**Background**

Small workshops build battery packs for electric bicycles, scooters and home storage from 21700 lithium cells. They need a holder bracket for a block of 2 x 4 cells, one on each end of the block. The can under a cell's thin sleeve is live, so cans must not rub together, and the spot welds must not carry the cells' weight.

**Goals**

- Hold eight cells of 21 x 70 mm nominal size, 21.1 to 21.4 mm across the sleeve and 70 g each. They are pushed in by hand and must not drop out when an unwelded block is turned over.
- Keep neighbouring cans at least 1 mm and at most 2.5 mm apart, measured sleeve to sleeve.
- Leave the terminals open for welding, with room for nickel strip of 10 x 0.2 mm along and across the block. The nickel must lie below the outermost plastic, which may rise at most 2.5 mm past the cell ends.
- Join to further brackets side by side and end to end. Builders also want packs with an odd number of four-cell columns, without cutting.
- Join and part by hand, without tools, with at most 200 N along a bracket's long side.

**Constraints**

- Each cell may press on its stop with 30 N, all at one point of the rim if it tilts. All eight may do so at once, and the bracket must neither break nor come apart.
- Mass at most 15 g.
- Flame class UL 94 V-0; service from -20 to +70 °C.
- Volume: 200,000 brackets a year.
- The maker is a plastics moulding shop. Its moulds have no slides, and its guide for the thinnest wall is 0.9 mm.

**Design reasoning**

**What the cells ask for**

A cell weighs 0.07 kg x 9.81 = 0.7 N, so holding it upside down takes little grip. The sleeve is the harder part: its diameter varies by 0.3 mm, and every size must go in by hand and stay in.

The 30 N push on a stop governs strength. Four cells in one column push with 4 x 30 = 120 N, which any joint between columns must hold if only one side is supported.

**Where to divide the block**

| Option | For | Against |
|---|---|---|
| One 2 x 4 piece | No seam, no assembly | A pack of three columns needs a saw |
| Two identical 1 x 4 strips | One mould design; any number of columns | One press joint in each bracket |
| Eight single rings | Any shape of pack | 1.6 million pieces a year, ten joints in a bracket |

I choose the strips. Brackets must join each other anyway, so the same joint also makes the bracket. Tails stand on one long side and one end, sockets on the opposite side and end, and all strips point the same way.

**Pitch against wall thickness**

The bore is 21.5 mm at the stops, which clears the thickest cell by 0.1 mm, and draft opens it to 21.65 mm near the mouth. At a pitch of 23 mm the web between bores is at least 23 - 21.65 = 1.35 mm above the lead-in chamfer. The side wall is (23 - 21.65) / 2 = 0.67 mm.

That is under the shop's 0.9 mm. Meeting the guide needs a pitch of about 23.5 mm, but thin cells that lean apart could then stand 23.5 - 21.1 + 0.55 = 2.95 mm from each other, over the limit of 2.5 mm. So I stay at 23 mm, where the side walls are also the spring of the press joint. The price is a risk of short fill.

Mass limits the depth. Each millimetre of frame adds about 1.3 g to a bracket, so a 12 mm frame would bring it to about 17 g. At 8 mm there is room for 2 mm of grip, about 2.2 mm of ramp and 3.8 mm of plain bore that lines the cell up first.

**Gripping a sleeve that varies**

A plain 21.5 mm bore would drop a 21.1 mm cell. A plain 21.0 mm bore would have to stretch by 0.4 / 21 = 1.9% round a 21.4 mm cell, too much for thin walls under lasting load.

So the bore clears every cell, and four V ribs with crests on 21.0 mm do the gripping. Only the crests crush, by 0.05 to 0.2 mm each. I estimate 7 N to push in the thinnest cell and 35 N for the thickest, still to be tested.

**Stops that leave room for nickel**

A full lip round the bore would stand in the way of the nickel. Instead, raised tabs overhang each bore at its four corners by about 1.1 mm. They are 5 mm square at the strip's corners and 5 x 10 mm between cells. The channels between them are 12.8 mm wide or more.

The tabs are 1.8 mm high. Two crossed layers of nickel take 0.4 mm, so 1.4 mm of plastic still stands above them.

If one tab takes all 30 N, 0.85 mm inside the bore's edge, the moment is 25.5 N·mm. The narrowest tab root is about 3.0 x 1.8 mm, so the stress is 25.5 / (3.0 x 1.8² / 6) = about 16 MPa. PC-ABS yields at about 55 MPa.

**A joint that a palm can close**

Glue would hold, but it adds a step and the builder could not part the strips. Plain dovetails with clearance would slide apart while cells are pushed in. A tight fit on each single tail has almost no spring in it, so small moulding errors would swing the force widely.

I let the two tails of one cell work as a pair. At the tips they stand 16 - 2.7 = 13.3 mm apart inside, and the wall between their sockets is 16.2 - 2.8 = 13.4 mm long. They pinch it by 0.1 mm while the outer flanks keep 0.15 mm of play. With 0.55° of draft the pinch starts 0.05 / tan 0.55° = about 5 mm before the end of travel. The 15° flanks draw the tips onto the socket floors, which closes the seam.

I estimate 170 N to join or part two strips, still to be tested. That lies between the 120 N load on the stops and the 200 N limit, but leaves only 50 N for what the ribs add.

**Drawing it without slides**

| Piece | Count | Material | Process |
|---|---|---|---|
| Strip, 1 x 4 | 2 | PC-ABS V0, black | Injection moulding, two-plate mould, two impressions |

PC-ABS comes in flame-retardant grades and stands the temperature range. Nylon would take up moisture and swell: 0.5% of a 21 mm bore is 0.1 mm, the whole grip on the thinnest cell.

At 400,000 strips a year, two impressions give one bracket a shot. Moulding asks for the following:

- Everything draws along the cell axis. The parting lies at the cell-entry face; bores and sockets widen toward it.
- The cores for bores and sockets shut off against the other half in the plane of the tabs' undersides, so the stops need no slide.
- A relief 0.2 mm deep round each socket's mouth has sides at 3°, so the steel shuts off there without rubbing.
- Between two bores and the side wall there would be a lump about 6.5 mm across. Six blind holes of 4.3 mm core these places out, down to a 1.5 mm floor. They break through the inner edges of the double tabs.
- The corner with two tails and no socket gets a 2.5 mm hole, which also shows which way the strip points.
- Gates at the three webs and four corners feed the thick places directly.

Two corner tabs carry a shallow dimple. There are no bought parts.

**Putting a bracket together**

1. Trim both strips of one shot.
2. Lay the right strip on a flat plate, tabs up, side tails to the left.
3. Hold the left strip above it, pointing the same way, sockets over the tails.
4. Press it down until the tail tops meet the socket ends. The strips are then flush.

Printed instructions for the builder must go into each carton; the product list doesn't hold them yet. Whenever cells are pushed in, a flat wooden board must lie against the tabs of both strips. With only one strip held, the joint could face 260 N, which is 90 N more than I estimate it to hold. On the board, each strip passes its push straight on through its own tabs. The second bracket of a block is pressed onto the cells with another such board, while the first bracket stays on its own.

**Check against the brief**

| Target | Verdict |
|---|---|
| Cells of 21.1 to 21.4 mm, hand fit, no drop-out | To be tested; estimated grip 7 to 35 N against 0.7 N |
| Cans 1 to 2.5 mm apart | Met at nominal size: 1.35 mm if they lean together, 2.45 mm if thin ones lean apart at the mouths. The shop must still confirm that its tolerance on pitch and bore fits in the last 0.05 mm |
| Open terminals, room for 10 mm nickel | Met: 12.8 mm at the narrowest |
| Nickel below the plastic, rise at most 2.5 mm | Met: 1.8 mm |
| Welds carry no cell weight | Met with the lower bracket supported: 0.7 N rests on the bore or on tabs that take 30 N |
| Joins both ways, odd columns | Met: each strip's eight side tails and two end tails match the sockets opposite, and one strip adds one column |
| Join and part with 200 N at most | To be tested; estimated 170 N |
| 30 N on one point of a stop | Met: about 16 MPa, or 47 MPa if the sharp corner under the tab triples it, against 55 MPa at yield |
| Stays together with all cells pushing | Missed by estimate if only one strip is supported: 120 N on the stops and up to 140 N through the ribs of four thick cells make 260 N against 170 N, so both strips then need support. The instructions for the builder must therefore call for a flat board against the tabs of both strips whenever cells are pushed in, so that the board and not the joint takes the push; a test must show that the joint then stays shut under full load |
| 15 g | Met: 2 x 5.1 cm³ x 1.18 g/cm³ = 12 g |
| UL 94 V-0 | To be tested at 0.67 mm wall |
| -20 to +70 °C | To be tested on joined strips |
| 200,000 a year | Met with one bracket a shot: 4,000 hours in two shifts leave 72 s for each |
| No slides | Met: every face draws along the cell axis |
| 0.9 mm wall guide | Missed: 0.67 mm, and 0.52 mm at the lip of the bore's lead-in chamfer |

Weak spots that stay open:

- The side walls may fill short. The trial shots must be checked there; a wider pitch would help, but soon breaks the 2.5 mm limit between cans. A question to the buyer, to be answered before the mould is cut: will the moulder take on 0.67 mm walls, or may thin cells stand up to 2.95 mm apart?
- Joint force follows the interference: 0.05 mm gives about 85 N and 0.15 mm about 255 N, both outside the window. The socket cores must be fitted to the tails at try-out and checked with a master strip.
- An end joint has half as many tail pairs as a side joint, so about 85 N, while eight thick cells can push with 8 x 65 = 520 N. Large grids must therefore lie tabs down on a bench while cells go in.
- Nothing latches. Until nickel and wrap tie the pack together, only friction stops the strips from sliding back. A tighter pinch can't hold 260 N and still part at 200 N. So either the joint gets a latch, which isn't in the model yet, or the buyer must agree to the board; I have no answer so far.
- Rib crests keep their set, so a bore that has held a thick cell no longer grips a thin one. The instructions must ask for a fresh strip then.

design.py (build123d, millimetres) builds the pieces and their assembly, and ends with product, the parts list, where each made piece names the folder of its shop programs. Its other words: bodies: what moves as one, the first standing still; joins: how the copies of a body hold; order: each copy with the way it comes from, and how far; yearly: how many are made in a year; spec: the ratings, loads, sizes and flows of such a product.

FILE: design.py
"""2x4 holder bracket for 21700 cells: two identical moulded 1x4 strips, dovetailed side by side."""

from math import radians, tan

from build123d import *


# Frame; z = 0 is the face that the cells enter, and the parting of the mould
CELLS = 4
PITCH = 23
DEPTH = 8
DRAFT = 0.55  # degrees
BORE_D = 21.5  # at the stops: it clears the sleeve of a 21700 cell
LEAD_IN = 0.15  # chamfer at the bore's mouth

# Crush ribs, one under each stop, make the bore a push fit
CREST_D = 21  # 0.1 to 0.4 tight on a 21700 cell, which goes in with 7 to 35 N
RIB_R = 0.4  # from a rib's axis, inside the wall, to its V crest
RIB_L = 2  # straight, below the stop
RIB_RAMP = 3  # lead-in

# Tabs: they stop the cells and leave channels for the nickel strip
TAB = 5  # side of a corner tab
TAB_T = 1.8
TAB_R = 1.2
TAB_EDGE_R = 0.2
TAB_DRAFT = 2  # degrees
STOP = 7  # along x and y, from a bore's axis to where the cell's rim bears under a tab

# Blind holes that core out the thick places
HOLE_D = 4.3
HOLE_INSET = 3.6
CORNER_HOLE_D = 2.5
CORNER_HOLE_INSET = 2.2
FLOOR = 1.5  # under the holes
FLOOR_R = 0.5

# Dimples in the two corner tabs of the socket side
DIMPLE_D = 2
DIMPLE_DEPTH = 0.25

# Dovetails: tails on -x and +y, sockets on +x and -y
TAIL_W = 2.7  # at the tip, on the cell-entry face
TAIL_OUT = 1.4
TAIL_R = 0.2
TAIL_LEAD = 0.3  # chamfer at the top
TAIL_SPAN = 16  # between the two tails of one cell
FLANK = 15  # degrees
ROOT = 0.5  # the profile runs on so far past the wall's face

# Press fit: the two tails of a cell pinch the wall between two sockets, flank on flank over the whole depth,
# with their tips on the sockets' floors. The thin side walls give elastically: about 170 N joins or parts two strips.
GRIP = 0.1  # interference across the pair
PLAY = 0.1  # a socket is so much wider than a tail, so that the outer flanks can't jam

# Relief round a socket's mouth: its sides slope, so that the mould shuts off there without rubbing
RELIEF = 0.2  # deep
RELIEF_W = 2.2  # at the top
SHUT_OFF = 3  # degrees

LENGTH = CELLS * PITCH
HEIGHT = DEPTH + TAB_T
LEAN = DEPTH * tan(radians(DRAFT))  # of each wall over the frame's depth
TABS_X = PITCH - 2 * LEAN - TAB  # between the tabs' centres: they are flush with the walls
TABS_Y = LENGTH - 2 * LEAN - TAB
SOCKET_SPAN = TAIL_SPAN + PLAY + GRIP
CELL_Y = [(i - (CELLS - 1) / 2) * PITCH for i in range(CELLS)]
WEB_Y = [y + PITCH / 2 for y in CELL_Y[:-1]]


def bores():
    """The room of the four cells, widening toward a chamfered mouth, with a V rib on each diagonal."""
    mouth = BORE_D / 2 + LEAN
    with BuildPart() as rib:
        with BuildSketch() as crest:
            RegularPolygon(RIB_R, 4)
        extrude(amount=RIB_L)
        loft([crest.face(), Vertex(0, 0, -RIB_RAMP)])
    with BuildPart() as room:
        with Locations(*[(0, y) for y in CELL_Y]):
            Cone(mouth, BORE_D / 2, DEPTH, align=(Align.CENTER, Align.CENTER, Align.MIN))
            Cone(mouth + LEAD_IN, mouth - LEAD_IN, 2 * LEAD_IN, align=(Align.CENTER, Align.CENTER, Align.MIN))
            with Locations((0, 0, DEPTH - RIB_L)):
                with PolarLocations(CREST_D / 2 + RIB_R, 4, start_angle=45):
                    add(rib.part, mode=Mode.SUBTRACT)
    return room.part


def dovetail(width, lead=0):
    """A dovetail that points along +y from a wall at y = 0, and narrows upward."""
    with BuildPart() as key:
        with BuildSketch():
            with Locations((0, TAIL_OUT)):
                Trapezoid(width, TAIL_OUT + ROOT, 90 - FLANK, rotation=180, align=(Align.CENTER, Align.MIN))
        extrude(amount=DEPTH)
        draft(key.faces().filter_by(Plane.XY, reverse=True), Plane.XY, DRAFT)
        if lead:
            chamfer(key.edges().group_by(Axis.Z)[-1], lead)
        upright = key.edges().sort_by(SortBy.LENGTH)[-4:]
        fillet(upright.sort_by(Axis.Y)[-2:], TAIL_R)
    return key.part


def on_edges(key, side, span):
    """Ten copies, two to a cell, along one long side and one end."""
    pair = (-span / 2, span / 2)
    along = [Location((side * PITCH / 2, y + step), 90) for y in CELL_Y for step in pair]
    across = [Location((step, -side * LENGTH / 2)) for step in pair]
    return [place * key for place in along + across]


def tails():
    return on_edges(dovetail(TAIL_W, TAIL_LEAD), -1, TAIL_SPAN)


def sockets():
    # A tail slides in from below and stops under the tab. The relief runs on past the wall as the heel of the mould's core
    spread = DEPTH * tan(radians(SHUT_OFF))
    with BuildPart() as room:
        for z, inward, grown in ((0, RELIEF, spread), (DEPTH, RELIEF + LEAN, 0)):
            with BuildSketch(Plane.XY.offset(z)):
                with Locations((0, inward)):
                    Rectangle(RELIEF_W + 2 * grown, 2 * ROOT + grown, align=(Align.CENTER, Align.MAX))
        loft()
        add(dovetail(TAIL_W + PLAY))
    return on_edges(room.part, 1, SOCKET_SPAN)


def tab(length):
    """A raised pad that overhangs the bores beside it."""
    with BuildPart() as pad:
        with BuildSketch():
            RectangleRounded(TAB, length, TAB_R)
        extrude(amount=TAB_T)
        draft(pad.faces().filter_by(Plane.XY, reverse=True), Plane.XY, TAB_DRAFT)
        fillet(pad.edges().group_by(Axis.Z)[-1], TAB_EDGE_R)
    return pad.part


def make_strip():
    dimple_r = (DIMPLE_D**2 / 4 + DIMPLE_DEPTH**2) / (2 * DIMPLE_DEPTH)
    with BuildPart() as strip:
        # Frame with dovetails and ribbed bores
        with BuildSketch():
            Rectangle(PITCH, LENGTH)
        extrude(amount=DEPTH, taper=DRAFT)
        add(tails())
        add(sockets(), mode=Mode.SUBTRACT)
        add(bores(), mode=Mode.SUBTRACT)

        # Corner tabs and double tabs: four stops to each bore
        with Locations((0, 0, DEPTH)):
            with GridLocations(TABS_X, TABS_Y, 2, 2):
                add(tab(TAB))
            with GridLocations(TABS_X, PITCH, 2, CELLS - 1):
                add(tab(2 * TAB))

        # Blind holes
        with BuildSketch(Plane.XY.offset(HEIGHT)):
            with GridLocations(PITCH - 2 * HOLE_INSET, PITCH, 2, CELLS - 1):
                Circle(HOLE_D / 2)
            with Locations((CORNER_HOLE_INSET - PITCH / 2, LENGTH / 2 - CORNER_HOLE_INSET)):
                Circle(CORNER_HOLE_D / 2)
        extrude(amount=FLOOR - HEIGHT, taper=DRAFT, mode=Mode.SUBTRACT)
        fillet(strip.edges(Select.LAST).group_by(Axis.Z)[0], FLOOR_R)

        # Dimples
        with Locations((TABS_X / 2, 0, HEIGHT + dimple_r - DIMPLE_DEPTH)):
            with GridLocations(0, TABS_Y, 1, 2):
                Sphere(dimple_r, mode=Mode.SUBTRACT)
    return strip.part


if __name__ == "__main__":
    strip = make_strip()
    assembly = Compound(children=[
        Location((-PITCH / 2, 0, 0)) * strip,  # Strip-1
        Location((PITCH / 2, 0, 0)) * strip,  # Strip-2
    ])

product = {
    "name": "2x4 holder bracket for 21700 cells",
    "yearly": 200000,
    "pieces": {"Strip": {"folder": "strip", "material": "PC-ABS V0", "finish": "black plastic"}},
    "bodies": {"bracket": ["Strip-1", "Strip-2"]},
    "joins": [["Strip-2", "Strip-1", "press"]],  # four pairs of dovetails, tight on their flanks; a hand can slide them apart again
    "order": [
        {"put": ["Strip-2"]},
        {"put": ["Strip-1"], "from": [0, 0, 1], "travel": HEIGHT + 2},
    ],
    "spec": {
        "size": [2 * PITCH + TAIL_OUT, LENGTH + TAIL_OUT, HEIGHT],
        "grams": 12,
        # Eight cells are pushed home with 30 N each; a tilted one bears under a single tab
        "loads": [
            {"on": copy, "newtons": 30, "way": [0, 0, 1], "at": [x + STOP, y + STOP, DEPTH]}
            for copy, x in (("Strip-1", -PITCH / 2), ("Strip-2", PITCH / 2))
            for y in CELL_Y
        ],
    },
}
